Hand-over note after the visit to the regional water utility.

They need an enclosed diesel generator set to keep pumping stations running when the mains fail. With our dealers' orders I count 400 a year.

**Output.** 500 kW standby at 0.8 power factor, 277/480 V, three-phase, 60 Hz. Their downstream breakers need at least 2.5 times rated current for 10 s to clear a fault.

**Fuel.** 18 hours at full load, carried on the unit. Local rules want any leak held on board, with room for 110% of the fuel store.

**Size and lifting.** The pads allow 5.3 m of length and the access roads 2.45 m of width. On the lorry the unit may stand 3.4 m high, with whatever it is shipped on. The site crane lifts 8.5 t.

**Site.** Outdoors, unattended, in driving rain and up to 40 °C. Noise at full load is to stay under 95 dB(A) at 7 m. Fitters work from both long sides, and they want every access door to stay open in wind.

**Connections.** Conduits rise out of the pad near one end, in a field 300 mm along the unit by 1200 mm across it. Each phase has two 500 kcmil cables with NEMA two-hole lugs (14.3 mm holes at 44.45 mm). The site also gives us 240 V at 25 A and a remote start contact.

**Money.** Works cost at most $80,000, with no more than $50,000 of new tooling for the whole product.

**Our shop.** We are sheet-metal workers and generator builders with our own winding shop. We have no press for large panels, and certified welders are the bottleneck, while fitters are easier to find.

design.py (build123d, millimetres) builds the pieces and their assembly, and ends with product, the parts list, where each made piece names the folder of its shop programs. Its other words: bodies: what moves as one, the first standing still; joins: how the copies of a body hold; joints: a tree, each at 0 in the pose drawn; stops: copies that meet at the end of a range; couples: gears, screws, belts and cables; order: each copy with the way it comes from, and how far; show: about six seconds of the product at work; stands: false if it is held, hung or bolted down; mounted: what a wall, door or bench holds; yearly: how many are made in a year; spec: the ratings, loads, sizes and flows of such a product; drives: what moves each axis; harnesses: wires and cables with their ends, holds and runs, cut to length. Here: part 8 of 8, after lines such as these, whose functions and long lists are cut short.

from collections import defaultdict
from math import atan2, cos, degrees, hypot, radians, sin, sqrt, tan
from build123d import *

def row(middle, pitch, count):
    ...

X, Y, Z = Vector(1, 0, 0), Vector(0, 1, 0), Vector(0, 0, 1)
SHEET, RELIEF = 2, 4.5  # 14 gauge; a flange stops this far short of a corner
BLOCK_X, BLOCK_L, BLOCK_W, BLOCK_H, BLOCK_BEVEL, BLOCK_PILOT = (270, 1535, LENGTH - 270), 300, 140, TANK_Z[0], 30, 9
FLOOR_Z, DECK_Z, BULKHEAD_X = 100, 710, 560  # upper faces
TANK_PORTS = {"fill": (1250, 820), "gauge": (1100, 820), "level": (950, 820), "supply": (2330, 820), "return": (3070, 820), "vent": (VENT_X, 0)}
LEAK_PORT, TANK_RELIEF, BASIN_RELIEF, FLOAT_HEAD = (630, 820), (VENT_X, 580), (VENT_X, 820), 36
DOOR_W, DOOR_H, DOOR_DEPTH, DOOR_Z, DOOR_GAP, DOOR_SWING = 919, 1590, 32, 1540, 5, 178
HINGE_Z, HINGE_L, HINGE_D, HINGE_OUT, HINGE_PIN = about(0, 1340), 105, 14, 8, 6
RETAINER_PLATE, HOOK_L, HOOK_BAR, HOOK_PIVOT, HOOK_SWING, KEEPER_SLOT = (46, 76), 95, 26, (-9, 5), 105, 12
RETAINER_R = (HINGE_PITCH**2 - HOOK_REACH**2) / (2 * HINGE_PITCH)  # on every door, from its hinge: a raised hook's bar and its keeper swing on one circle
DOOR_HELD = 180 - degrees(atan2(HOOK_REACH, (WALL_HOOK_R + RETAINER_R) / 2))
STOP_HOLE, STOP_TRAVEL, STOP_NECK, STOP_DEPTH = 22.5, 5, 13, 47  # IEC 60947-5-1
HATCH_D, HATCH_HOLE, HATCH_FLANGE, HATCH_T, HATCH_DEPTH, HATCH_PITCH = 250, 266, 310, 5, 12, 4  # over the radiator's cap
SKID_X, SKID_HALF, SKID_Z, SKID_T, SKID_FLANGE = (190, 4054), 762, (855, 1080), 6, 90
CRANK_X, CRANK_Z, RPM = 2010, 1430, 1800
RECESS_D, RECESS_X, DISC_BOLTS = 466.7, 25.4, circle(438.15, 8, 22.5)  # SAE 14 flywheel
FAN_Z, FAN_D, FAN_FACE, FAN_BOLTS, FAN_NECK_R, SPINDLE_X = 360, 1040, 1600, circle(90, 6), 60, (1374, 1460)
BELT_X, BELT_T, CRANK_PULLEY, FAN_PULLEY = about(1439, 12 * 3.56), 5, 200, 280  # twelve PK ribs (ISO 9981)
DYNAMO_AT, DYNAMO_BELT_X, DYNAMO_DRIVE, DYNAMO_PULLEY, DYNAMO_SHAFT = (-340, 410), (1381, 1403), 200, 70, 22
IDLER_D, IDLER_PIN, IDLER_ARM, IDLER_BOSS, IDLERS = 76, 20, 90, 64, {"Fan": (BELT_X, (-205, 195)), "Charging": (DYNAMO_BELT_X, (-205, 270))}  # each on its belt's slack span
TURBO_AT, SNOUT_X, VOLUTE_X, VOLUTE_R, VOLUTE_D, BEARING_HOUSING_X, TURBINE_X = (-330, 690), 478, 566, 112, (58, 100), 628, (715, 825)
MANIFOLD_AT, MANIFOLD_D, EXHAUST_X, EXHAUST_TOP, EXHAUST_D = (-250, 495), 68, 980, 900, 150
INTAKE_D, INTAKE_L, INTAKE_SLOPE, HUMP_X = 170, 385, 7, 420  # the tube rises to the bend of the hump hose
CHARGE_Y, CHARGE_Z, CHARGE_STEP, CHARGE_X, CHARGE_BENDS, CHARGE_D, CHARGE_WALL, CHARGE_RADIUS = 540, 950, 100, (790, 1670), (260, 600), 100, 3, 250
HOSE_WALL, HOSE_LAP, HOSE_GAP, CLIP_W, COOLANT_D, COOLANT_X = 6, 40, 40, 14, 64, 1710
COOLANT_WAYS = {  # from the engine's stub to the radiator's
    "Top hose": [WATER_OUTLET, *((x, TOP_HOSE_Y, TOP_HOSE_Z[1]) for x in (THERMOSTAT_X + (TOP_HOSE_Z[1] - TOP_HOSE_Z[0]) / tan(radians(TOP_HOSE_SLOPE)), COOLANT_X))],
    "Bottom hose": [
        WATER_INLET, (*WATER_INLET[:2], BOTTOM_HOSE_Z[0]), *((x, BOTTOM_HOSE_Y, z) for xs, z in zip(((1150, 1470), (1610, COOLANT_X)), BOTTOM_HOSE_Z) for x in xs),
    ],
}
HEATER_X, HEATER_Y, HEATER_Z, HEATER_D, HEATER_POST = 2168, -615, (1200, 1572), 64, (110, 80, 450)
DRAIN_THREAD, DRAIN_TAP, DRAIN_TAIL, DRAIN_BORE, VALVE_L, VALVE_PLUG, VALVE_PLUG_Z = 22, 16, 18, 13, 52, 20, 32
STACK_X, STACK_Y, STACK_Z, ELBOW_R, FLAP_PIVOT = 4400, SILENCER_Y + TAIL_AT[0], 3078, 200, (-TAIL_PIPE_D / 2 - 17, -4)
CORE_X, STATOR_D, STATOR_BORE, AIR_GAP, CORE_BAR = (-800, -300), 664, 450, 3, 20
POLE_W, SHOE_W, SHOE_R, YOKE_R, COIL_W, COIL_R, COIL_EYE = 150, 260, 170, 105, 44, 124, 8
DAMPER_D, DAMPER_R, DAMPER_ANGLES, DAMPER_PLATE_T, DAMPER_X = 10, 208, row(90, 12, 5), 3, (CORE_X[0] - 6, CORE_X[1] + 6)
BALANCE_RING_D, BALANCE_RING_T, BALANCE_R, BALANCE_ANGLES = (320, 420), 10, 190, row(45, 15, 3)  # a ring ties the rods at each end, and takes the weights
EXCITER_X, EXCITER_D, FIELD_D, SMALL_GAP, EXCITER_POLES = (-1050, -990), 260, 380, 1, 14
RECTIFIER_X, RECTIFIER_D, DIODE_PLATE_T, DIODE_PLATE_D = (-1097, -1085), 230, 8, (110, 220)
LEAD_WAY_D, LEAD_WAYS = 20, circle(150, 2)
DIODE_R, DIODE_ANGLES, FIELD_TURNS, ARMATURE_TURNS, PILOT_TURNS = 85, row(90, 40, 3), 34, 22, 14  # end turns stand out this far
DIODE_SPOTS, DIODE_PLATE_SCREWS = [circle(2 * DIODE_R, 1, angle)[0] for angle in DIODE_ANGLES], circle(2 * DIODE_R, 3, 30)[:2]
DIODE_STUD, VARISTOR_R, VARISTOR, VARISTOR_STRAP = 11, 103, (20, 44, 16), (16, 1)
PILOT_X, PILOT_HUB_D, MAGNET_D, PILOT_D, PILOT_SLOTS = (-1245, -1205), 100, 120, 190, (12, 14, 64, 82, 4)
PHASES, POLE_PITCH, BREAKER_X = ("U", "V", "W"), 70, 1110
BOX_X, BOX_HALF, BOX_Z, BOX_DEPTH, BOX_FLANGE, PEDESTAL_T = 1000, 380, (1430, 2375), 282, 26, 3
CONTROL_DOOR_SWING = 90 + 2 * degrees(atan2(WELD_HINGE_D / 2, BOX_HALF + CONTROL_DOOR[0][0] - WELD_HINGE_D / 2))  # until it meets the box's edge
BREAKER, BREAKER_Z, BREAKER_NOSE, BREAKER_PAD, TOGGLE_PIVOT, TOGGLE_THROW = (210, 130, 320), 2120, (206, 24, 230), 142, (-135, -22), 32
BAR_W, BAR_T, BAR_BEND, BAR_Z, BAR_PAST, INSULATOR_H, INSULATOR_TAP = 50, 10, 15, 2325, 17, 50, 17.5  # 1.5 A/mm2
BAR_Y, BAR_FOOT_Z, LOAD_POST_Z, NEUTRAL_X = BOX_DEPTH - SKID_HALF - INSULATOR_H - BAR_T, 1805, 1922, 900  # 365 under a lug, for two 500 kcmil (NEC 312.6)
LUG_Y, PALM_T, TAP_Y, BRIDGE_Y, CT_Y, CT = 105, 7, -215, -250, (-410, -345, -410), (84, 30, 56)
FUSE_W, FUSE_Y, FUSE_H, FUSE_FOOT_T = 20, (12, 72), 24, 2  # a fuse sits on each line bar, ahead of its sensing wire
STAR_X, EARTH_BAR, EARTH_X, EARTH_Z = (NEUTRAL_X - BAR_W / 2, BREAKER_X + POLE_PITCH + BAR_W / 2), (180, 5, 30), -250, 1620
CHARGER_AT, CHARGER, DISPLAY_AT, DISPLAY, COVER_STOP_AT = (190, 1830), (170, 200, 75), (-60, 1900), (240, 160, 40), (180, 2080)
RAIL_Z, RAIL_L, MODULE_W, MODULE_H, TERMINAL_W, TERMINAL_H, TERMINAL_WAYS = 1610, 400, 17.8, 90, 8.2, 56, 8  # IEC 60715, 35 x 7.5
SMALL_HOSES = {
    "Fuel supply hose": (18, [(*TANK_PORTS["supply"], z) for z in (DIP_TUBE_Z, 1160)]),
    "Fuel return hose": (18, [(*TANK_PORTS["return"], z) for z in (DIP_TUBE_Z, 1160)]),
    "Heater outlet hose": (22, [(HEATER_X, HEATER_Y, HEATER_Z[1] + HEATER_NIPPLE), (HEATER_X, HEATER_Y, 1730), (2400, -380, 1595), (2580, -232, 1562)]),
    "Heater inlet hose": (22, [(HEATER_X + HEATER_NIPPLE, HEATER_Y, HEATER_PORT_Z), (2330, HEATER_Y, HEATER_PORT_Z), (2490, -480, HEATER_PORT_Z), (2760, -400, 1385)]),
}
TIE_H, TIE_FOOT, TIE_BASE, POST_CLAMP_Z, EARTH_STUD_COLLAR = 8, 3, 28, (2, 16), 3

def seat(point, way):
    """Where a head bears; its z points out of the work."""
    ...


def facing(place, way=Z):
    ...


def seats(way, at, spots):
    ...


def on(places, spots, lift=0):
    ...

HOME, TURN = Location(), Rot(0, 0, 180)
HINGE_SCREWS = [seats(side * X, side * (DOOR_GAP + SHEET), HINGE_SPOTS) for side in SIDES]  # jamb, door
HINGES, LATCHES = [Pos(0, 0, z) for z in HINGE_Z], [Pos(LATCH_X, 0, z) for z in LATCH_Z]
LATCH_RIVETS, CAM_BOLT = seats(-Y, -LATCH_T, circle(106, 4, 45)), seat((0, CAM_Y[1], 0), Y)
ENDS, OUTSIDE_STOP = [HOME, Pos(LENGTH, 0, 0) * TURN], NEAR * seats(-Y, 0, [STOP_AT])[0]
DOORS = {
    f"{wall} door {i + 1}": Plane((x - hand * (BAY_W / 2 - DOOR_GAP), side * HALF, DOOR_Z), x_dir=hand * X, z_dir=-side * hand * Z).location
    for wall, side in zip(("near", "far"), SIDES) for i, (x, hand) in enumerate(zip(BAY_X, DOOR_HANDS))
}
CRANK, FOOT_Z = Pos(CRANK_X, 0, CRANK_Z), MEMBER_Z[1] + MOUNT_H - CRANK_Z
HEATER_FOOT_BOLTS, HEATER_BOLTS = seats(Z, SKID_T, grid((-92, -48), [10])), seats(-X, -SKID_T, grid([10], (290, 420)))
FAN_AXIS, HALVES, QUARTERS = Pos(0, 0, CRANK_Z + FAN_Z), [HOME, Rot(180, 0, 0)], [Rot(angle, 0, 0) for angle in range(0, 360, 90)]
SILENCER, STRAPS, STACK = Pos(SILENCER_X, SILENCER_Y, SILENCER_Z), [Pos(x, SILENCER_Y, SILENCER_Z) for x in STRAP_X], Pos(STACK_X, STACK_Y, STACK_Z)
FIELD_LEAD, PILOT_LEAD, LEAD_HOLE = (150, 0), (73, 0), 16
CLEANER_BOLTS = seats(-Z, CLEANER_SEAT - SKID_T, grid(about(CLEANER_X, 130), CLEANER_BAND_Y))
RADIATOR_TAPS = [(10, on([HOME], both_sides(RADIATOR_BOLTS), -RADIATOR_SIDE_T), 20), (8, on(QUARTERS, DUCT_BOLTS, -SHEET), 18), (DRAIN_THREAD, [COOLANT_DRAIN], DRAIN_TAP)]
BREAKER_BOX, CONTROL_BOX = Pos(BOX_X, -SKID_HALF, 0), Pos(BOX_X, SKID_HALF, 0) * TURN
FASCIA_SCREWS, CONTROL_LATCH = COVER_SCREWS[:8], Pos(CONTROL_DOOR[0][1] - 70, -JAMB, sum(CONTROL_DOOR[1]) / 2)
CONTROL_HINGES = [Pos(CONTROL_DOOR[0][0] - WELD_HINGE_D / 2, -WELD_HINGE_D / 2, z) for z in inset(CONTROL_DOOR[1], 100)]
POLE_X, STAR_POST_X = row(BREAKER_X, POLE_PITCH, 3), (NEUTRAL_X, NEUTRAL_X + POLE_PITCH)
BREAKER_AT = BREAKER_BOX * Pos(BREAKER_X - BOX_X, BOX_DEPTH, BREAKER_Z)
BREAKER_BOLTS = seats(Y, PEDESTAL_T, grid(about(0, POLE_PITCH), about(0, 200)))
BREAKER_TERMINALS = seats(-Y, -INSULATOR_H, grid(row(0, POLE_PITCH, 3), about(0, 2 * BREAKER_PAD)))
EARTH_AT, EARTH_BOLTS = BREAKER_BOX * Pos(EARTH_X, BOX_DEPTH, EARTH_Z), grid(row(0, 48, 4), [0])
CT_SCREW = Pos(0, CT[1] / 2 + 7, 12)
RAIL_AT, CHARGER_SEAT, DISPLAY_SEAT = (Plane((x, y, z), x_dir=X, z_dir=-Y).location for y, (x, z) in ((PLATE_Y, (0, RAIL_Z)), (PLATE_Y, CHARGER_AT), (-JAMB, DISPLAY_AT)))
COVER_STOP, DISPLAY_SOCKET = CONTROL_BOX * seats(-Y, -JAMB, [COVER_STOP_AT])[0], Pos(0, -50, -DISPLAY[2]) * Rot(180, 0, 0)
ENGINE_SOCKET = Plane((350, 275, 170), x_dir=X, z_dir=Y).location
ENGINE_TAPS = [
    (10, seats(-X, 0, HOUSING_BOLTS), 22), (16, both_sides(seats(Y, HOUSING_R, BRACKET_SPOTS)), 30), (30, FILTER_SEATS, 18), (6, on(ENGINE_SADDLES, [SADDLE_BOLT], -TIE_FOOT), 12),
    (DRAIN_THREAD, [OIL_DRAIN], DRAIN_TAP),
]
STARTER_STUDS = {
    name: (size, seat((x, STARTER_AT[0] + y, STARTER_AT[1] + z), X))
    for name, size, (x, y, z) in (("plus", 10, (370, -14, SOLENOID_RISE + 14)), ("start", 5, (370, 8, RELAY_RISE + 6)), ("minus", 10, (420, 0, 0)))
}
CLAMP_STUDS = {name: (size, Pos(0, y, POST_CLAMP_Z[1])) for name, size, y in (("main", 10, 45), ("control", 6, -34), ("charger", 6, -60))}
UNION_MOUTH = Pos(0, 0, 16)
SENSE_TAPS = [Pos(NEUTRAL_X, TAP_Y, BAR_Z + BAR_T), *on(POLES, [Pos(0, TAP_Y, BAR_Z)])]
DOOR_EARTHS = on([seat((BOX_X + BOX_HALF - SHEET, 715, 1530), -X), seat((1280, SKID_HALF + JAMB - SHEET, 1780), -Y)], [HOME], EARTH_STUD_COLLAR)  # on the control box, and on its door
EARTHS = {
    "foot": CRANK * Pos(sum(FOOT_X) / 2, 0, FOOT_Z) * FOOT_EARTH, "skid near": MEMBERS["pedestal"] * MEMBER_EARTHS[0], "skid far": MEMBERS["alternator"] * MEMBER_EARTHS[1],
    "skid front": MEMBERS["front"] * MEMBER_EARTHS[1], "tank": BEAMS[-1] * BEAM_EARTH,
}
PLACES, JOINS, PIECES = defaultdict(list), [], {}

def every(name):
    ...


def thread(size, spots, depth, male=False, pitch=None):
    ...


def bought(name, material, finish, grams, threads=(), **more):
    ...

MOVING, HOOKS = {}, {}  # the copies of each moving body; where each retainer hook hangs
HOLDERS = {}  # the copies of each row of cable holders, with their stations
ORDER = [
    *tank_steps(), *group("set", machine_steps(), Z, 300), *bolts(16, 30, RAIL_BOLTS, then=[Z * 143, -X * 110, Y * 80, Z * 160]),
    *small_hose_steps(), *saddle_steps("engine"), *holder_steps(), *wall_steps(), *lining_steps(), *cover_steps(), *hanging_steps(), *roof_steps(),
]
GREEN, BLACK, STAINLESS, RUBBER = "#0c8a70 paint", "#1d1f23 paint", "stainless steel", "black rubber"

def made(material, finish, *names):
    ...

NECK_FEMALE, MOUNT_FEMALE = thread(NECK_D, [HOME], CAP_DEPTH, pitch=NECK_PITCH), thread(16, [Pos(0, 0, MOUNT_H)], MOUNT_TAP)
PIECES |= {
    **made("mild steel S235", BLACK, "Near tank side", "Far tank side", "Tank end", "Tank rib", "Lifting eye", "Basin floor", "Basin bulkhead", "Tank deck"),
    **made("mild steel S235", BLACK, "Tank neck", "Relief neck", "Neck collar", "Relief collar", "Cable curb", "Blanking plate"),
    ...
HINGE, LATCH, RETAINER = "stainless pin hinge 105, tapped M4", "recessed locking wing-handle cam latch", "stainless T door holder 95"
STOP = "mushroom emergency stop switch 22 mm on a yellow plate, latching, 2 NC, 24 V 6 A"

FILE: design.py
PIECES |= {
    **made("steel DC01", GREEN, "Near inlet panel", "Far inlet panel", "Near outlet panel", "Far outlet panel", "Door post", "Door header", "Door", "Door stiffener"),
    **made("aluminium 6063-T6", GREEN, "Drip rail"),
    **made("steel DC01", BLACK, "Door sill"),
    **made("steel DC01", GREEN, "Inlet roof", "Outlet roof", "Roof cap", "Roof splice", "Roof seam strip", "Roof thimble", "Inlet sill", "Outlet sill", "Inlet gable"),
    **made("steel DC01", GREEN, "Near hood side", "Far hood side", "Hood cover", "Inlet louvre", "Near outlet cheek", "Far outlet cheek", "Outlet apron", "Rain deflector"),
    **made("mild steel S235", GREEN, "Roof bow", "Screen rib"),
    **made("structural steel S355", GREEN, "End screen", "Outlet screen"),
    **made("foam", "dark grey foam", "Door lining", "Header lining", "Inlet lining", "Outlet lining"),
    "Door seal": bought("self-adhesive EPDM sponge door gasket 24 x 11", "foam", RUBBER, 250),
    "Seam sealant": bought("polyurethane seam sealant, one bead", "rubber PU", GREEN, 25),
    "Hatch ring": bought("deck plate ring 250, bedded in sealant", "aluminium", GREEN, 520, thread(HATCH_D, [Pos(0, 0, HATCH_T)], HATCH_T + HATCH_DEPTH, pitch=HATCH_PITCH)),
    "Hatch lid": bought("screw-in deck plate 250, with its seal", "aluminium", GREEN, 1400, thread(HATCH_D, [Pos(0, 0, HATCH_T)], HATCH_T + HATCH_DEPTH, True, HATCH_PITCH)),
    "Hinge frame leaf": bought(HINGE, "stainless steel 304", STAINLESS, 180, thread(4, on([HOME], HINGE_SCREWS[0], -SHEET), DOOR_GAP - 0.5)),
    "Hinge door leaf": bought(HINGE, "stainless steel 304", STAINLESS, 160, thread(4, on([HOME], HINGE_SCREWS[1], -SHEET), DOOR_GAP - 0.5)),
    "Latch housing": bought(LATCH, "PA6-GF30", "black plastic", 130),
    "Latch handle": bought(LATCH, "zinc", "black paint", 180, thread(6, [CAM_BOLT * Pos(0, 0, -0.3)], 14.7)),
    "Latch cam": bought("ramped steel latch cam 74, square 8", "steel", "zinc steel", 90),
    "Retainer base": bought(RETAINER, "stainless steel 304", STAINLESS, 90),
    "Retainer hook": bought(RETAINER, "stainless steel 304", STAINLESS, 35),
    "Retainer keeper": bought("stainless keeper for a T door holder", "stainless steel 304", STAINLESS, 100),
    "Stop switch": bought(STOP, "PA6", "yellow plastic", 14, thread(22, [HOME], STOP_NECK, True)),
    "Stop contacts": bought(STOP, "PA6", "grey plastic", 35, thread(22, [Pos(0, 0, -SHEET)], STOP_NECK - 1)),
    "Stop button": bought(STOP, "PA6", "red plastic", 15),
}


ENGINE = "turbocharged six-cylinder diesel engine 14.9 L, 563 kW at 1800 rpm, SAE 1 and 14, with 35 A alternator and 24 V starter with integral magnetic switch"
PIECES |= {
    **made("mild steel S235", GREEN, "Near skid rail", "Far skid rail", "Skid member", "Battery tray", "Battery stop", "Battery clamp", "Harness channel"),
    **made("mild steel S235", GREEN, "Member stiffener", "Rail stiffener"),
    **made("mild steel S235", GREEN, "Engine bracket", "Engine bracket gusset", "Front engine bearer", "Heater bracket", "Heater gusset"),
    **made("mild steel S235", BLACK, "Intake tube", "Charge air pipe", "Hose bead", "Near radiator side", "Far radiator side", "Radiator foot"),
    **made("steel DC01", BLACK, "Fan shroud", "Fan guard", "Belt guard", "Near belt guard", "Duct wall"),
    "Duct seal": bought("self-adhesive EPDM sponge bulb seal 20 x 25, 50 N a metre at 15 high", "foam", RUBBER, 300),
    **made("mild steel S235", "dark grey paint", "Silencer shell", "Silencer rear end", "Silencer front end", "Silencer inlet", "Tail pipe"),
    **made("mild steel S235", "steel", "Silencer baffle", "Transfer tube"),
    **made("mild steel S235", "dark grey paint", "Silencer strap", "Sliding strap", "Drip leg"),
    "Drain cap": bought("forged pipe cap, 2 inch NPT", "steel", "blackened steel", 600, NECK_FEMALE),
    "Engine": bought(ENGINE, "cast iron", GREEN, 1300000, [hole for tap in ENGINE_TAPS for hole in thread(*tap)]),
    "Crankshaft": bought(ENGINE, "steel", "steel", 250000, thread(12, seats(-X, RECESS_X, DISC_BOLTS), 30)),
    "Fan hub": bought(ENGINE, "cast iron", BLACK, 18000, thread(10, seats(X, FAN_FACE, FAN_BOLTS), 25)),
    "Turbo compressor": bought(ENGINE, "aluminium", GREEN, 12000),
    "Exhaust manifold": bought(ENGINE, "cast iron", "blackened steel", 48000),
    "Engine loom": bought(ENGINE, "PA6", "black plastic", 600),
    "Starter motor": bought(ENGINE, "steel", "steel", 17000),
    "Charging alternator": bought(ENGINE, "aluminium", BLACK, 5000),
    "Charging pulley": bought(ENGINE, "steel", "steel", 1300),
    "Fan idler": bought(ENGINE, "steel", "steel", 900),
    "Charging idler": bought(ENGINE, "steel", "steel", 600),
    "Oil filter": bought("spin-on full-flow and bypass oil filter, M30 x 2", "steel", GREEN, 2400, thread(30, [HOME], 15, True)),
    "Coolant filter": bought("spin-on coolant filter, M30 x 2", "steel", "white paint", 650, thread(30, [HOME], 15, True)),
    "Fuel filter": bought("spin-on fuel filter with water separator, M30 x 2", "steel", "white paint", 1200, thread(30, [HOME], 15, True)),
    "Fan": bought("pusher fan 1040, eight blades, 11 m3/s at 1290 rpm", "PA6-GF30", "black plastic", 14000),
    "Coolant heater": bought("coolant heater 240 V 4000 W with thermostat and thermal fuse", "aluminium", GREEN, 2200, thread(8, on([HOME], HEATER_BOLTS, -SKID_T), 14)),
    "Fan belt": bought("ribbed belt 12PK1550", "rubber EPDM", RUBBER, 330),
    "Charging belt": bought("ribbed belt 6PK1170", "rubber EPDM", RUBBER, 130),
    "Radiator": bought("radiator 290 kW for 50 C ambient, with charge air cooler 125 kW and 1 bar cap", "aluminium", BLACK, 260000, [hole for tap in RADIATOR_TAPS for hole in thread(*tap)]),
    "Air cleaner": bought("dry air cleaner 400, 42 m3/min, with bands", "steel", BLACK, 16000, thread(10, on([HOME], CLEANER_BOLTS, -SKID_T), 18)),
    **{f"Air hose {bore}": bought(f"reinforced silicone hose {bore} x 120", "silicone", RUBBER, 3 * bore) for bore in (CHARGE_D, INTAKE_D)},
    "Hump hose": bought(f"moulded hump hose {INTAKE_D}, bent {INTAKE_SLOPE} degrees", "rubber EPDM", RUBBER, 900),
    **{name: bought(f"moulded radiator {name.lower()} {COOLANT_D}", "rubber EPDM", RUBBER, 1300) for name in COOLANT_WAYS},
    "Fill hose": bought("braided coolant hose 25 x 33, 1650 long", "rubber EPDM", RUBBER, 700),
    "Fill hose clip": bought("stand-off P-clip 33 x 18", "stainless steel 304", STAINLESS, 45),
    **{f"Hose clip {bore}": bought(f"worm-drive hose clip {bore}", "stainless steel 304", STAINLESS, 50) for bore in (d + 2 * HOSE_WALL for d in (COOLANT_D, INTAKE_D))},
    "Hose clip 112": bought("spring-loaded T-bolt hose clip 112 x 19", "stainless steel 304", STAINLESS, 150),
    "Exhaust bellows": bought("exhaust bellows 150 x 260, with a band clamp at each cuff", "stainless steel 304", STAINLESS, 2800),
    "Stack elbow": bought("welding elbow 200 x 2, 90 degrees, with one tangent", "mild steel S235", "dark grey paint", 4100),
    "Exhaust jacket": bought("laced exhaust insulation blanket, 25 thick, for 650 C", "glass fibre fabric", "light grey fabric", 19000),
    "Slide bush": bought("spacer sleeve 14 x 10.5 x 4, hardened", "steel", "zinc steel", 2),
    "Storm collar": bought("clamp-on storm collar 200", "stainless steel 304", STAINLESS, 380),
    "Rain cap collar": bought("clamp-on exhaust rain cap 200", "steel", "zinc steel", 300),
    "Rain cap flap": bought("clamp-on exhaust rain cap 200", "steel", "zinc steel", 560),
}


PIECES |= {
    **made("mild steel S235", GREEN, "Alternator shell", "Frame ring", "Alternator foot", "Foot web", "Alternator lug", "Cleaner bracket", "Lead collar"),
    **made("mild steel S235", "steel", "Core bar", "Disc clamp ring", "Balance ring"),
    **made("steel DC01", GREEN, "Air baffle", "Blower screen", "Inlet grille", "Pilot cover"),
    **made("cast iron", GREEN, "Adaptor", "End bracket"),
    **made("electrical steel M400-50A", "steel", "Stator core", "Exciter field core", "Exciter rotor core", "Pilot stator core"),
    **made("electrical steel M800-65A", "steel", "Rotor core"),
    **made("copper winding", "copper", "Stator winding", "Field coil", "Exciter field winding", "Exciter rotor winding", "Pilot winding"),
    **made("copper ETP", "copper", "Damper bar", "Damper plate"),
    **made("steel C45", "steel", "Rotor shaft", "Coupling hub", "Pilot hub"),
    **made("structural steel S355", "steel", "Coil support rod"),
    **made("spring steel", "blackened steel", "Coupling disc"),
    **made("aluminium A356", "aluminium", "Blower"),
    **made("aluminium 6063-T6", "aluminium", "Coil wedge"),
    **made("aluminium 6061-T6", "aluminium", "Diode plate"),
    **made("G10 laminate", "#9aa66b plastic", "Rectifier disc"),
    **made("foam", RUBBER, "Lead seal"),
    "Hub key": bought("parallel key 28 x 16 x 140, DIN 6885 A", "steel C45", "steel", 470),
    "Core key": bought("parallel key 36 x 20 x 200, DIN 6885 A", "steel C45", "steel", 1090),
    "Forward diode": bought("stud diode 70 A 1200 V, cathode on the M8 stud", "copper", "zinc steel", 18, thread(8, [HOME], DIODE_STUD, True)),
    "Reverse diode": bought("stud diode 70 A 1200 V, anode on the M8 stud", "copper", "zinc steel", 18, thread(8, [HOME], DIODE_STUD, True)),
    "Varistor": bought("metal-oxide varistor 320 V, 550 J, clamps at 840 V, with M6 strap terminals", "zinc oxide in epoxy, copper straps", "black plastic", 50),
    "Balance weight": bought("screw-in balance weight M10, graded 10 to 200 g, with thread-locking patch", "steel", "zinc steel", 105, thread(10, [HOME], BALANCE_RING_T, True)),
    "Bearing inner ring": {"bought": "BEARING 6314"},
    "Bearing outer ring": {"bought": "BEARING 6314"},
    "Bearing O-ring": bought("O-ring 149.2 x 4", "rubber NBR", RUBBER, 7),
    "Circlip": bought("external circlip 70 x 2.5, DIN 471", "spring steel", "blackened steel", 25, flexible=True),
    "Rectifier circlip": bought("narrow external circlip SW 85 x 2.5", "spring steel", "blackened steel", 17, flexible=True),
    "Pilot magnet": bought("ring magnet 120 x 100 x 40, eight poles, sleeved", "NdFeB", "nickel", 1030),
}


MAIN_BREAKER = "moulded-case breaker 3-pole 800 A 50 kA at 480 V, with 24 V shunt trip"
PIECES |= {
    **made("steel DC01", GREEN, "Breaker pedestal side", "Control pedestal side", "Box side", "Box end", "Gland plate", "Breaker box cover", "Breaker recess", "Control box cover"),
    **made("steel DC01", GREEN, "Breaker box floor", "Breaker box left side", "Breaker box right side", "Control door", "Terminal trough", "Trough wall", "Trough lid"),
    **made("aluminium 5052-H32", "aluminium", "Load cable plate"),
    **made("mild steel S235", "zinc steel", "Bar bridge"),
    **made("galvanised steel DX51D", "zinc steel", "Control plate"),
    **made("copper ETP", "tin", "Line bar", "Neutral bar", "Load bar", "Star bar", "Earth bar"),
    **made("GPO-3 laminate", "red plastic", "Lead cleat"),
    **made("PC V0", "light grey plastic", "Regulator cover"),
    **made("FR4", "green plastic", "Control board", "Regulator board"),
    "Battery": bought("starter battery 12 V 950 A, group 31, lead-acid", "PP", "black plastic", 26000),
    "Stator lead": bought("insulated copper braid 240 mm2, class H, with crimp barrel and M10 palm", "copper", "black rubber", 1600),
    "Busbar insulator": bought("hexagonal standoff insulator 50, M10 inserts, 1000 V", "BMC with brass inserts", "red plastic", 155, thread(10, [Pos(0, 0, INSULATOR_H), Rot(180, 0, 0)], INSULATOR_TAP)),
    "Current transformer": bought("current transformer 1000/5, window 50.5 x 10.5", "PC V0 with iron and copper", "black plastic", 420, thread(5, [CT_SCREW * Pos(0, 0, -4)], 7.5)),
    "Sensing fuse": bought("fused busbar voltage tap for an M6 screw, with class CC fuse 2 A 600 V 200 kA", "PA6 V0", "grey plastic", 45),
    "Breaker": bought(MAIN_BREAKER, "BMC", "dark grey plastic", 14000, thread(10, BREAKER_TERMINALS, 20) + thread(8, on([HOME], BREAKER_BOLTS, -PEDESTAL_T), 17)),
    "Breaker toggle": bought(MAIN_BREAKER, "BMC", "black plastic", 80),
    "Grommet": bought("push-in grommet 40 x 32, 2 mm panel", "rubber EPDM", RUBBER, 7, flexible=True),
    "Blind plug": bought("push-in blind grommet 40, 2 mm panel", "rubber EPDM", "grey rubber", 9, flexible=True),
    "Pedestal grommet": bought("push-in grommet 40 x 32, 3 mm panel", "rubber EPDM", RUBBER, 8, flexible=True),
    **{f"Weld hinge {half}": bought("weld-on hinge 80 x 12", "steel", GREEN, 30) for half in ("pin", "socket")},
    "Board pillar": bought("self-clinching standoff M4 x 12", "steel", "zinc steel", 4, thread(4, [HOME], 8)),
    "Earth stud": bought("flanged earthing weld stud M6, with its nut", "steel", "zinc steel", 9),
    "Mounting rail": bought("DIN rail 35 x 7.5, 400 long", "steel", "zinc steel", 140),
    "Mains breaker": bought("circuit breaker 2-pole C25 400 V", "PA6 V0", "light grey plastic", 230),
    "Battery breaker": bought("circuit breaker 1-pole C13 60 V DC", "PA6 V0", "light grey plastic", 115),
    "Terminal strip": bought("rail terminal strip, 8 ways, 6 mm2 41 A, with plug-in bridges and an earthing foot", "PA6 V0", "grey plastic", 140),
    "Battery charger": bought("battery charger 240 V to 24 V 10 A, fused", "aluminium", "aluminium", 2300),
    "Display": bought("operator panel with display and keys, 24 V 6 W, CAN", "PC-ABS V0", "black plastic", 700),
}


DRAIN_COCK = "quarter-turn drain cock M22 x 1.5, hose tail 18"
PIECES |= {
    **{name: bought(f"braided diesel {name.lower()} 18 x 26, SAE J30", "rubber NBR", RUBBER, 400) for name in SMALL_HOSES if name.startswith("Fuel")},
    **{name: bought(f"moulded silicone {name.lower()} 22 x 30", "silicone", RUBBER, 350) for name in SMALL_HOSES if name.startswith("Heater")},
    "Oil drain hose": bought("braided oil hose 18 x 26, 2100 long", "rubber NBR", RUBBER, 760),
    "Coolant drain hose": bought("braided coolant hose 18 x 26, 670 long", "rubber EPDM", RUBBER, 240),
    "Drain valve": bought(DRAIN_COCK, "brass CW617N", "brass", 260, thread(DRAIN_THREAD, [HOME], DRAIN_TAP - 2, True)),
    "Drain valve plug": bought(DRAIN_COCK, "brass CW617N", "brass", 120),
    "Drain union": bought(
        "bulkhead union M22 x 1.5, hose tail 18, port M16 x 1.5", "steel", "zinc steel", 130, thread(DRAIN_THREAD, [HOME], DRAIN_TAP, True) + thread(16, [UNION_MOUTH], 14, pitch=1.5),
    ),
    "Union nut": bought("bulkhead lock nut M22 x 1.5", "steel", "zinc steel", 25, thread(DRAIN_THREAD, [Pos(0, 0, -SHEET)], 8)),
    "Union plug": bought("screw plug M16 x 1.5, DIN 910", "steel", "zinc steel", 45, thread(16, [HOME], 12, True, 1.5)),
    **{f"Hose clip {bore}": bought(f"worm-drive hose clip {bore}", "stainless steel 304", STAINLESS, 25) for bore in (26, 30, 33)},
    "Plus clamp": bought("battery post clamp, positive, with an M10 stud and two M6 studs, fused at 20 A and 15 A", "brass", "tin", 360),
    "Minus clamp": bought("battery post clamp, negative, with an M10 and an M6 stud", "brass", "tin", 300),
    "Tie base": bought("self-adhesive cable tie mount 28 x 28", "PA66", "black plastic", 3),
    "Tie saddle": bought("screw-down cable tie mount, M6, heat-stabilised", "PA66", "black plastic", 3),
}


# Wiring


def end(copy, by, at, out, **more):
    return {"on": copy, "by": by, "at": Vector(at), "out": out, **more}


def lug(copy, size, spot, out):
    return end(copy, f"ring M{size}", spot.position, out, row=facing(spot))


def plug(copy, kind, spot):
    return end(copy, kind, spot.position, facing(spot), row=facing(spot, X))


def header(board, ref):
    return {"board": f"{board} board-1", "ref": ref, "keyed": "each header has its own key pattern"}


def starter_lug(name, out):
    size, spot = STARTER_STUDS[name]
    return lug("Starter motor-1", size, CRANK * spot, out)


def battery_lug(pole, number, name, out):
    size, spot = CLAMP_STUDS[name]
    return lug(f"{pole} clamp-{number}", size, PLACES[f"{pole} clamp"][number - 1] * spot, out)


def rail_end(name, number, side, offsets, height):
    """Ferrules in the upper (1) or lower (-1) clamps of a device on the rail."""
    pins = [(PLACES[name][number - 1] * Pos(x, side * height / 2, 25)).position for x in offsets]
    return end(f"{name}-{number}", "ferrule", (pins[0] + pins[-1]) / 2, side * Z, row=-X, pins={str(i + 1): pin for i, pin in enumerate(pins)})


def strip_end(number, side, *ways):
    return rail_end("Terminal strip", number, side, [row(0, TERMINAL_W, TERMINAL_WAYS)[way - 1] for way in ways], TERMINAL_H)


def breaker_end(name, side, poles):
    return rail_end(f"{name} breaker", 1, side, row(0, MODULE_W, poles), MODULE_H)


def stop_end(number, spot):
    return end(f"Stop contacts-{number}", "ferrule", (spot * Pos(0, 0, -STOP_DEPTH)).position, -facing(spot), row=Z, pitch=12)


def ties(diameter, *rows):
    """The holds of rows of holders, named "rail 1", "rail 2" and so on."""
    return {
        f"{name} {i + 1}": {"tie": copy, "at": (spot * Pos(0, 0, TIE_H + diameter / 2)).position, "along": facing(spot, X)}
        for name in rows for i, (copy, spot) in enumerate(HOLDERS[name])
    }


def fork(at, along):
    return {"at": at, "along": along}


def covered(cover, *runs):
    return [{"via": run, "cover": cover} for run in runs]


def single(name, first, way, second, *wires, cover=None):
    """A harness without branches. Each wire is its net, its two pins, its size and its current."""
    run = ["a", *way, "b"]
    return {"name": name, "ends": {"a": first, "b": second}, "runs": covered(cover, run) if cover else [run], "wires": [[net, f"a.{a}", f"b.{b}", *rest] for net, a, b, *rest in wires]}


def heavy_cables():
    red, black, earth = ("B+", 1, 1, "70 mm2 flex red", 35), ("B-", 1, 1, "70 mm2 flex black", 35), ("PE", 1, 1, "70 mm2 flex green-yellow")
    bar = lug(every("Bolt M8x20")[1], 8, EARTH_AT * seats(-Y, -EARTH_BAR[1], EARTH_BOLTS)[1], -Z)
    return [
        single("Battery plus", battery_lug("Plus", 1, "main", -X), [600, (2290, -500, 1200), (2330, -520, 1440)], starter_lug("plus", -Y), red),
        single("Battery link", battery_lug("Minus", 1, "main", Y), [235, (2692, -380, 1140)], battery_lug("Plus", 2, "main", Y), ("MID", *black[1:])),
        single("Battery minus", battery_lug("Minus", 2, "main", Y), [830, (2920, -365, 1160), (2520, -310, 1200)], starter_lug("minus", -Z), black),
        single("Alternator earth", lug("Alternator foot-1", 8, EARTHS["foot"], Y), [240, (1445, 510, 1060)], lug("Skid member-3", 8, EARTHS["skid far"], -Y), earth),
        single("Box earth", bar, [765, (710, -572, 1410), (710, -572, 1330), (600, -610, 1090)], lug("Skid member-2", 8, EARTHS["skid near"], -X), earth),
        single("Tank earth", lug("Skid member-5", 8, EARTHS["skid front"], X), [500, (3500, 610, 990), (3580, 585, 890)], lug("Mounting beam-3", 8, EARTHS["tank"], X), earth),
    ]


def set_harness():
    level, leak = (plug(f"{name} switch-1", kind, PLACES[f"{name} switch"][0] * Pos(0, 0, FLOAT_HEAD)) for name, kind in (("Level", "Deutsch 3"), ("Leak", "Deutsch 2")))
    return {
        "name": "Set",
        "ends": {
            "board": header("Control", "J3"), "breaker": breaker_end("Battery", -1, 1), "strip": strip_end(1, -1, 1, 3, 5, 8),
            "module": plug("Engine-1", "Deutsch 6", CRANK * ENGINE_SOCKET), "starter": starter_lug("start", Z),
            "plus": battery_lug("Plus", 1, "control", -X), "charge": battery_lug("Plus", 1, "charger", -X), "minus": battery_lug("Minus", 2, "control", -Y),
            "level": level, "leak": leak,
        },
        "holds": {**ties(15, "drop", "rail", "crossing"), **ties(10.5, "set", "feed", "engine"), **ties(7.8, "tank"), "gland": fork((1220, 552, 1450), Z), "batteries": fork((2270, -560, 1080), Z)},
        "runs": [
            *covered("ties", ["board", 175, (1225, 570, 1770), "set 1", 245, "gland"], ["gland", 165, (1190, 530, 1510), "feed 1", 95, "strip"]),
            ["gland", 155, "breaker"],
            *covered(
                "braid",
                ["gland", 245, (1220, 552, 1410), "drop 1", 360, (1330, 620, 1130), "rail 1", 305, "rail 2", 305, "rail 3", 390, (2190, 650, 1060), "crossing 1"],
                ["crossing 1", 505, (2230, 320, 1050), "engine 1", 395, (2335, 365, 1530), "module"],
                ["crossing 1", 325, "crossing 2", 325, "crossing 3", 455, (2230, -400, 1000), "batteries"],
                ["crossing 3", 585, (2260, -260, 1010), (2470, -245, 1180), "engine 2", 435, (2450, -275, 1620), "starter"],
                ["batteries", 125, "plus"], ["batteries", 128, "charge"], ["batteries", 840, (2400, -640, 1140), (2930, -640, 1140), "minus"],
                ["drop 1", 380, (1290, 620, 1130), "tank 1", 450, (1010, 800, 1080), "level"], ["tank 1", 305, "tank 2", 440, (690, 800, 1080), "leak"],
            ),
        ],
        "wires": [
            ["BAT", "plus.1", "breaker.1", "4 mm2 red", 12], ["GND", "minus.1", "strip.2", "4 mm2 black", 12], ["CHARGE", "charge.1", "strip.4", "4 mm2 brown", 10],
            ["DC24", "strip.1", "module.1", "2 mm2 red", 6], ["GND", "strip.3", "module.2", "2 mm2 black", 6], ["KEY", "board.1", "module.3", "1 mm2 orange", 0.1],
            ["START", "board.6", "starter.1", "1 mm2 white", 3],
            ["LOW", "board.4", "level.1", "0.5 mm2 blue"], ["HIGH", "board.5", "level.2", "0.5 mm2 violet"], ["GND", "board.7", "level.3", "0.5 mm2 black"],
            ["LEAK", "board.10", "leak.1", "0.5 mm2 grey"], ["GND", "board.9", "leak.2", "0.5 mm2 black"],
        ],
        "cables": [{  # SAE J1939-11, 120 ohm; the drain wire earths the screen at the board
            "kind": "3x0.5 screened cable, twisted pair and drain", "d": 6, "from": "board", "to": "module",
            "cores": [["CANH", "3", "4", "yellow"], ["CANL", "8", "5", "green"], ["GND>SCREEN", "2", "6", "grey"]],
        }],
    }


def bus_wires(*pins):
    """Supply and CAN pair, from these pins to pins 1 to 4."""
    return [(net, pin, i + 1, f"0.5 mm2 {colour}") for i, (net, colour, pin) in enumerate(zip(("AUX", "GND", "CANH", "CANL"), ("red", "black", "yellow", "green"), pins))]


def control_box_wiring():
    mains_in, output = (end("Battery charger-1", "lead", (CONTROL_BOX * CHARGER_SEAT * Pos(-CHARGER[0] / 2, y, 40)).position, X, row=Y) for y in (-80, -40))
    cover = {
        "name": "Cover",
        "ends": {"board": header("Control", "J2"), "display": plug("Display-1", "Mini-Fit 2x2", CONTROL_BOX * DISPLAY_SEAT * DISPLAY_SOCKET), "stop": stop_end(2, COVER_STOP)},
        "holds": {**ties(7.8, "hinge"), **{name: hold | {"after": "@control cover"} for name, hold in ties(7.8, "door").items()}},
        "runs": [
            *covered("spiral", ["board", 415, (1140, 610, 1790), (1320, 670, 1700), "hinge 1", 450, (1345, 690, 1950), (1290, 745, 2070), "door 1"]),
            *covered("twisted", ["door 1", 375, (1120, 730, 2030), (1070, 700, 1900), "display"], ["door 1", 450, (900, 720, 2080), "stop"]),
        ],
        "wires": [
            *([net, f"board.{a}", f"display.{b}", size] for net, a, b, size in bus_wires(1, 2, 5, 4)),
            ["FUSED", "board.3", "stop.1", "1 mm2 red", 3.5], ["LOOP", "board.6", "stop.2", "1 mm2 orange", 3.5],
        ],
    }
    heater = {
        "name": "Heater",
        "ends": {"strip": strip_end(2, -1, 1, 2, 3), "heater": end("Coolant heater-1", "lead", (HEATER_X, HEATER_Y, HEATER_Z[0]), -Z)},
        "holds": ties(10.2, "mains drop", "mains crossing", "channel"),
        "runs": [[
            "strip", 415, (1000, 552, 1450), (1000, 552, 1410), "mains drop 1", 420, (930, 600, 1050),
            "mains crossing 1", 325, "mains crossing 2", 325, "mains crossing 3", 325, "mains crossing 4",
            400, (850, -620, 1040), (910, -680, 1110), "channel 1", 335, "channel 2", 335, "channel 3", 335, "channel 4", 295, (2140, -690, 1105), "heater",
        ]],
        "cables": [{"kind": "3x4 cable", "from": "strip", "to": "heater", "cores": [["L1", "1", "1", "black", 16.7], ["L2", "2", "2", "red", 16.7], ["PE", "3", "3", "green-yellow"]]}],
    }
    return [
        single("Battery feed", breaker_end("Battery", 1, 1), [125, (1105, 525, 1695)], strip_end(1, 1, 1), ("DC24", 1, 1, "2.5 mm2 red", 12)),
        single("Board supply", strip_end(1, 1, 2, 3, 4), [200, (1052, 570, 1760)], header("Control", "J1"), ("DC24", 1, 3, "2.5 mm2 red", 5), ("GND", 2, 4, "2.5 mm2 black", 5), ("REMOTE", 3, 1, "1 mm2 blue")),
        single("Charger output", output, [235, (990, 535, 1760)], strip_end(1, 1, 7, 8), ("GND", 1, 1, "2.5 mm2 black", 10), ("CHARGE", 2, 2, "2.5 mm2 brown", 10)),
        single("Charger input", mains_in, [140], strip_end(2, 1, 1, 2, 3), ("L1", 1, 1, "4 mm2 black", 1.5), ("L2", 2, 2, "4 mm2 red", 1.5), ("PE", 3, 3, "4 mm2 green-yellow")),
        single("Mains feed", breaker_end("Mains", 1, 2), [140, (870, 535, 1700)], strip_end(2, 1, 7, 8), ("L1", 1, 2, "4 mm2 black", 18.2), ("L2", 2, 1, "4 mm2 red", 18.2)),
        single("Regulator link", header("Control", "J5"), [255, (1005, 572, 1985), (1005, 575, 2030)], header("Regulator", "J1"), *bus_wires(1, 2, 3, 4), cover="twisted"),
        single("Door earth", lug("Earth stud-1", 6, DOOR_EARTHS[0], Z), [295, (1300, 735, 1650)], lug("Earth stud-2", 6, DOOR_EARTHS[1], -Z) | {"after": "@control cover"}, ("PE", 1, 1, "6 mm2 flex green-yellow")),
        cover, heater,
    ]

def sensing_wiring():
    bars, colours = ("Neutral bar-1", "Line bar-2", "Line bar-1", "Line bar-3"), ("grey", "brown", "orange", "yellow")
    taps, gaps = dict(zip(("N", *PHASES), SENSE_TAPS)), [x + POLE_PITCH / 2 for x in (NEUTRAL_X, *POLE_X)]
    fuses = {net: end(f"Sensing fuse-{i + 1}", "ferrule", (taps[net] * Pos(FUSE_W / 2, FUSE_Y[1] - 12, FUSE_H - 8)).position, X) for i, net in enumerate(PHASES)}
    rises = zip(gaps, (TAP_Y, *(fuse["at"].Y for fuse in fuses.values())))
    voltage = {
        "name": "Line voltage",
        "ends": {"board": header("Regulator", "J3"), "N": lug(bars[0], 6, taps["N"], X), **fuses},
        "holds": ties(8, "voltage"),
        "runs": covered(
            "sleeve",
            ["board", 555, (891, 570, 2190), (900, 505, 2250), (900, 455, 2250), "voltage 1", 325, "voltage 2"],
            *(["voltage 2", length, (890, -215, 2160), (x, y, 2240), (x, y, BAR_Z), net] for net, (x, y), length in zip(taps, rises, (290, 420, 485, 555))),
        ),
        "wires": [[net, f"board.{i + 1}", f"{net}.1", f"1.5 mm2 600 V {colour}"] for i, (net, colour) in enumerate(zip(taps, colours))],
    }
    coils = {net: end(bar.replace("Line bar", "Current transformer"), "lead", (x, y, BAR_Z - (BAR_T + CT[2]) / 2), -Z) for net, bar, x, y in zip(PHASES, bars[1:], POLE_X, CT_Y)}
    current = {
        "name": "Line current",
        "ends": {"board": header("Regulator", "J4"), **coils},
        "holds": ties(9, "current"),
        "runs": [
            *covered("sleeve", ["board", 715, (958, 572, 2170), (958, 572, 2205), (1040, 570, 2270), (1095, 510, 2250), (1105, 455, 2250), "current 1", 325, "current 2"]),
            *covered("twisted", *(["current 2", length, net] for net, length in zip(PHASES, (415, 315, 340)))),
        ],
        "wires": [wire for i, net in enumerate(PHASES) for wire in ([f"CT_{net}", f"board.{i + 5}", f"{net}.1", f"1 mm2 {colours[i + 1]}", 3.8], ["CT_COM", f"board.{i + 1}", f"{net}.2", "1 mm2 black", 3.8])],
    }
    return [voltage, current]


def excitation_wiring():
    """Each winding's tails leave the end bracket and end in a plug pair."""
    windings = {
        "field": ("Exciter field winding-1", Pos(EXCITER_X[0] - FIELD_TURNS, *FIELD_LEAD), 185, [("F1", 4, "1 mm2 red", 3), ("F2", 6, "1 mm2 blue", 3)]),
        "pilot": ("Pilot winding-1", Pos(PILOT_X[0] - PILOT_TURNS, *PILOT_LEAD), 125, [(f"P{n}", n, "1 mm2 white", 2.5) for n in (1, 2, 3)]),
    }
    ends, wires, tails = {"board": header("Regulator", "J2")}, [], []
    for name, (copy, spot, length, cores) in windings.items():
        start, hold = (CRANK * spot).position, ties(6, name)
        clip = hold[f"{name} 1"]["at"]
        pair = {"by": f"Deutsch {len(cores)}", "at": clip - Z * 90 - X * 6}
        ends[name] = pair | {"out": -Z, "mates": f"{name.title()} tails.b"}
        wires += [[net, f"board.{pin}", f"{name}.{i + 1}", *rest] for i, (net, pin, *rest) in enumerate(cores)]
        way, inline = [length, (clip.X, start.Y, start.Z), f"{name} 1", 66], pair | {"out": Z, "mates": f"Excitation.{name}", "fitted_in_place": True}
        tail = single(f"{name.title()} tails", end(copy, "lead", start, -X), way, inline, *((net, i + 1, i + 1, *rest) for i, (net, _, *rest) in enumerate(cores)), cover="sleeve")
        tails.append(tail | {"holds": hold})
    runs = covered(
        "sleeve",
        ["board", 375, (886, 572, 2020), (886, 575, 1985), (800, 590, 1975), (715, 530, 2020), "excitation 1", 325, "excitation 2", 355, (650, 552, 1490), (590, 545, 1480), "corner 1"],
        ["corner 1", 580, (760, 200, 1190), "field"], ["corner 1", 600, (680, 120, 1190), "pilot"],
    )
    return [*tails, {"name": "Excitation", "ends": ends, "holds": ties(8, "excitation", "corner"), "runs": runs, "wires": wires}]


def stop_harness():
    return {
        "name": "Trip and stop",
        "after": "Stop contacts-1",
        "ends": {"board": header("Control", "J4"), "coil": end("Breaker-1", "lead", (BREAKER_AT * Pos(-BREAKER[0] / 2, -30, 0)).position, -X), "button": stop_end(1, OUTSIDE_STOP)},
        "holds": ties(7, "stop", "trip", "breaker box"),
        "runs": covered(
            "sleeve",
            ["board", 235, (1190, 570, 1990), "stop 1", 615, (1060, 535, 2225), (1003, 505, 2250), (997, 455, 2250), "trip 1", 285, "trip 2", 285, "trip 3"],
            ["trip 3", 325, (960, -450, 2066), (962, -500, 2070), "coil"],
            ["trip 3", 560, (955, -450, 2054), (945, -502, 2054), (790, -500, 2080), "breaker box 1", 865, (660, -552, 2320), (580, -552, 2320), (260, -800, 2340), "button"],
        ),
        "wires": [
            ["TRIP", "board.1", "coil.1", "1 mm2 violet", 1], ["GND", "board.2", "coil.2", "1 mm2 black", 1],
            ["LOOP", "board.3", "button.1", "1 mm2 orange", 3.5], ["SAFE", "board.4", "button.2", "1 mm2 white", 3.5],
        ],
    }


def rotor_wiring():
    def polar(x, radius, angle):
        return (CRANK * Rot(angle, 0, 0) * Pos(x, radius, 0)).position

    def band(x, angle, along):
        """Glass tape round the shaft."""
        return {"by": "tape", "on": "Rotor shaft-1", "at": polar(x, 60, angle), "along": facing(Rot(angle, 0, 0), along)}

    def coil_end(pole, side):
        """All four coils are wound alike: side -1 is the start, 1 the finish."""
        return end(f"Field coil-{(pole - 1) % 4 + 1}", "weld", polar(nose, middle, 90 * pole + 6 * side), -X)

    nose, middle, plate = CORE_X[0] - DAMPER_PLATE_T - COIL_EYE - COIL_W, (COIL_R + SHOE_R) / 2, RECTIFIER_X[0] - DIODE_PLATE_T
    leads, size = [], "16 mm2 silicone"
    for half, kind in enumerate(("Forward", "Reverse")):
        for i, phase in enumerate(PHASES):
            angle = DIODE_ANGLES[i] + 180 * half
            tail = end("Exciter rotor winding-1", "lead", polar(EXCITER_X[0] - ARMATURE_TURNS, 123, angle), -X)
            tip = end(f"{kind} diode-{i + 1}", "solder", polar(plate - 13, DIODE_R + 2, angle), facing(Rot(angle, 0, 0), Y))
            leads.append(single(f"{kind} diode {phase}", tail, [66], tip, (f"EX_{phase}", 1, 1, "6 mm2 silicone white", 29)))
        net, pole, side, length = (("FIELD+", 0, -1, 140), ("FIELD-", 3, -1, 185))[half]
        screw = CRANK * HALVES[half] * seat((plate - half * VARISTOR_STRAP[1], *DIODE_PLATE_SCREWS[0]), -X)
        way = [197, *(polar(x, LEAD_WAYS[0][0], 180 * half) for x in (RECTIFIER_X[1], EXCITER_X[1])), "band", length]
        lead = single(f"Field lead {half + 1}", lug(f"Diode plate-{half + 1}", 6, screw, facing(HALVES[half], -Z)), way, coil_end(pole, side), (net, 1, 1, f"{size} {('red', 'blue')[half]}", 50))
        leads.append(lead | {"holds": {"band": band(-945, 195 * half, X)}})
    for pole, side in enumerate((1, -1, 1)):  # finish to finish, start to start, finish to finish: the poles are north, south, north, south
        link = single(f"Pole link {pole + 1}", coil_end(pole, side), [138, "band", 138], coil_end(pole + 1, side), (f"POLE{pole + 1}", 1, 1, f"{size} white", 50))
        leads.append(link | {"holds": {"band": band(nose - 35 + 10 * side, 90 * pole + 45 + 6 * side, Z)}, "after": "@poles"})
    return [{"after": "Circlip-1"} | lead for lead in leads]


# Supplies, and what each feeds:
# - Stator, 480 V 752 A: stator leads, line bars, breaker, load bars. "Line voltage", fused at 2 A on the bars, and "Line current" reach the regulator.
# - Batteries, 24 V, 900 A while cranking: "Battery plus", "link" and "minus" reach the starter; the engine's own loom brings its 35 A alternator there.
# - Batteries, 24 V, fused at 20 A: "Set" reaches the 13 A battery breaker, and behind it strip 1, the engine's module with its sensors, the starter's magnetic switch and the tank's switches.
#   Strip 1 is bridged 1-2 (plus) and 3-5-6-7 (minus); the site's start contact closes 4 to 6. With the battery breaker off, nothing can crank the engine.
# - Charger, 24 V 10 A: "Charger output", way 8 of strip 1 and "Set" reach the batteries by a stud of their own, fused at 15 A, ahead of the battery breaker.
# - Control board, 24 V, fused at 7.5 A: "Cover" reaches display and stop button, "Trip and stop" the shunt trip and the outside button, "Regulator link" the regulator.
# - Pilot generator, 110 V 2.5 A: "Excitation" reaches the regulator, and from there the exciter field. The exciter feeds the poles with 50 A through six diodes, which a varistor guards.
# - Site mains, 240 V 25 A, at the mains breaker: strip 2, bridged 1-8, 2-7 and 3-4 (earth), feeds "Heater" and "Charger input".
HARNESSES = [
    *rotor_wiring(),
    *(harness | {"after": "Inlet sill-1"} for harness in (*heavy_cables(), set_harness(), *control_box_wiring(), *sensing_wiring(), *excitation_wiring())),
    stop_harness(),
]


def hinge(name, at, axis, parent="frame", **more):
    return {"name": name, "type": "hinge", "on": parent, "moves": name, "at": at.position, "axis": axis, **more}


def carrier(copy):
    return next((body for body, names in MOVING.items() if copy in names), "frame")


def door_joints():
    joints, stops = [], []
    halves = {copy: spot.position for name in ("Retainer base", "Retainer keeper") for copy, spot in zip(every(name), PLACES[name])}
    for name, door in DOORS.items():
        latches = {f"{name} latch {i + 1}": door * spot for i, spot in enumerate(LATCHES)}
        # Its latches hold a door shut and its hook holds it open; between the two it swings free
        joints.append(hinge(name, door * Pos(0, -HINGE_OUT, 0), facing(door, -Z), range=[0, DOOR_SWING], after=dict.fromkeys(latches, 90), holds_by="hand"))
        for latch, spot in latches.items():
            handle = MOVING[latch][0]
            joints.append(hinge(latch, spot, facing(door, Y), name, range=[0, 90], holds_by=[handle, handle.replace("handle", "housing")]))
        pair = [min(halves, key=lambda copy: (halves[copy] - (door * Pos(x, 0, 0)).position).length) for x in (RETAINER_R, -RETAINER_R)]
        stops.append({"joint": name, "at": DOOR_SWING, "between": pair})
    for (name, spot), base in zip(HOOKS.items(), every("Retainer base")):
        joints.append(hinge(name, spot * Pos(0, *HOOK_PIVOT), facing(spot, -X), carrier(base), range=[0, HOOK_SWING], holds_by="hand"))
    return joints, stops


DOOR_JOINTS, DOOR_STOPS = door_joints()
NEAR_LATCHES = [name for name in MOVING if name.startswith("near") and "latch" in name]
CONTROL_ACCESS = {"far door 1 latch 1": 90, "far door 1 latch 2": 90, "far door 1": 150, "control latch": 90}
NEAR_HOOKS = [name for name, base in zip(HOOKS, every("Retainer base")) if HOOKS[name].position.Y < 0 and carrier(base) != "near door 2"]

product = {
    "name": "Enclosed 500 kW standby diesel generator set",
    "yearly": 400,
    "pieces": PIECES,
    "bodies": {"frame": [], **MOVING},
    "joins": JOINS,
    "joints": [
        hinge("rotor", CRANK, -X),
        hinge("fan", FAN_AXIS * Pos(CRANK_X + BELT_X[0], 0, 0), -X),
        hinge("charging pulley", CRANK * Pos(DYNAMO_BELT_X[0], *DYNAMO_AT), -X),
        *(hinge(f"{name.lower()} idler", CRANK * Pos(span[0], *at), -X) for name, (span, at) in IDLERS.items()),
        hinge("rain cap", STACK * Pos(FLAP_PIVOT[0], 0, FLAP_PIVOT[1]), -Y, range=[0, 80], holds_by="load"),
        hinge("breaker", BREAKER_AT * Pos(0, *TOGGLE_PIVOT), -X, range=[0, TOGGLE_THROW], holds_by=["Breaker toggle-1", "Breaker-1"]),
        hinge("control door", CONTROL_BOX * CONTROL_HINGES[0], -Z, range=[0, CONTROL_DOOR_SWING], after=CONTROL_ACCESS, holds_by="hand"),
        hinge("control latch", CONTROL_BOX * CONTROL_LATCH, -Y, "control door", range=[0, 90], holds_by=["Latch handle-1", "Latch housing-1"]),
        *(
            {**hinge(name, spot, -facing(spot), carrier(f"Stop switch-{i + 1}"), range=[0, STOP_TRAVEL], holds_by=[f"Stop button-{i + 1}", f"Stop switch-{i + 1}"]), "type": "slide"}
            for i, (name, spot) in enumerate(zip(("outside stop", "control stop"), PLACES["Stop button"]))
        ),
        *(
            hinge(name, spot * Pos(0, 0, VALVE_PLUG_Z), facing(spot, X), range=[0, 90], holds_by=[f"Drain valve plug-{i + 1}", f"Drain valve-{i + 1}"])
            for i, (name, spot) in enumerate(zip(("oil drain", "coolant drain"), PLACES["Drain valve"]))
        ),
        *DOOR_JOINTS,
    ],
    "stops": DOOR_STOPS,
    "couples": [
        {"follows": "fan", "drive": "rotor", "between": ["Fan hub-1", "Crankshaft-1"], "belt": "Fan belt-1"},
        {"follows": "charging pulley", "drive": "fan", "between": ["Charging pulley-1", "Fan hub-1"], "belt": "Charging belt-1"},
        {"follows": "fan idler", "drive": "rotor", "between": ["Fan idler-1", "Crankshaft-1"], "belt": "Fan belt-1"},
        {"follows": "charging idler", "drive": "fan", "between": ["Charging idler-1", "Fan hub-1"], "belt": "Charging belt-1"},
    ],
    "drives": [{"joint": "rotor", "by": ["Engine-1", "Crankshaft-1"], "rated": 2690, "peak": 2987, "speed": 6 * RPM, "brake": False}],  # 507 kW prime, 563 kW standby
    "stands": False, "mounted": ["Near tank side-1", "Far tank side-1"],  # anchored to its pad through their lower flanges, once the shipping blocks are off
    "harnesses": HARNESSES,
    "order": ORDER,
    "show": [
        {"move": dict.fromkeys(NEAR_LATCHES, 90) | dict.fromkeys(NEAR_HOOKS, HOOK_SWING), "seconds": 0.5},
        {"move": {"near door 1": DOOR_HELD, "near door 2": 90, "near door 3": DOOR_HELD}, "seconds": 1.5},
        {"move": dict.fromkeys(NEAR_HOOKS, 90), "seconds": 0.3},
        {"move": {"rotor": 360, "rain cap": 70}, "seconds": 1},
        {"move": {"rotor": 720, "breaker": TOGGLE_THROW}, "seconds": 0.5, "steady": True},
        {"move": {"rotor": 2520}, "seconds": 2.5, "steady": True},
    ],
    "spec": {
        "size": [4775, 2184, 2972 + BLOCK_H],  # on its shipping blocks
        "grams": 7656000,
        "volts": 480, "amps": 752, "hz": 60, "watts": 500000,  # standby output, 625 kVA
        "ka": 6.3, "watts_lost": 27000, "cooling": "IC01", "ip": "IP23",
        "flows": [
            {"of": "diesel", "bar": 0, "in": [*TANK_PORTS["fill"], DECK_Z], "out": [*TANK_PORTS["supply"], DECK_Z], "bore": 12},
            {"of": "exhaust gas", "bar": 0.07, "in": [CRANK_X + EXHAUST_X, TURBO_AT[0], CRANK_Z + EXHAUST_TOP + 20], "out": [STACK_X, STACK_Y, STACK_Z - 20], "open": {"rain cap": 80}, "bore": 125},
        ],
        "mates": [
            ["Engine-1", "SAE housing 1"], ["Adaptor-1", "SAE adaptor 1"], ["Crankshaft-1", "SAE flywheel 14"], ["Coupling disc-3", "SAE disc 14"],
            ["Load bar-1", "NEMA pad 2"], ["Neutral bar-1", "NEMA pad 2"], ["Mounting rail-1", "DIN rail"], ["Mains breaker-1", "DIN foot"],
            ["Control door-1", "22 mm hole"], ["Battery-1", "battery post +"],
        ],
    },
}
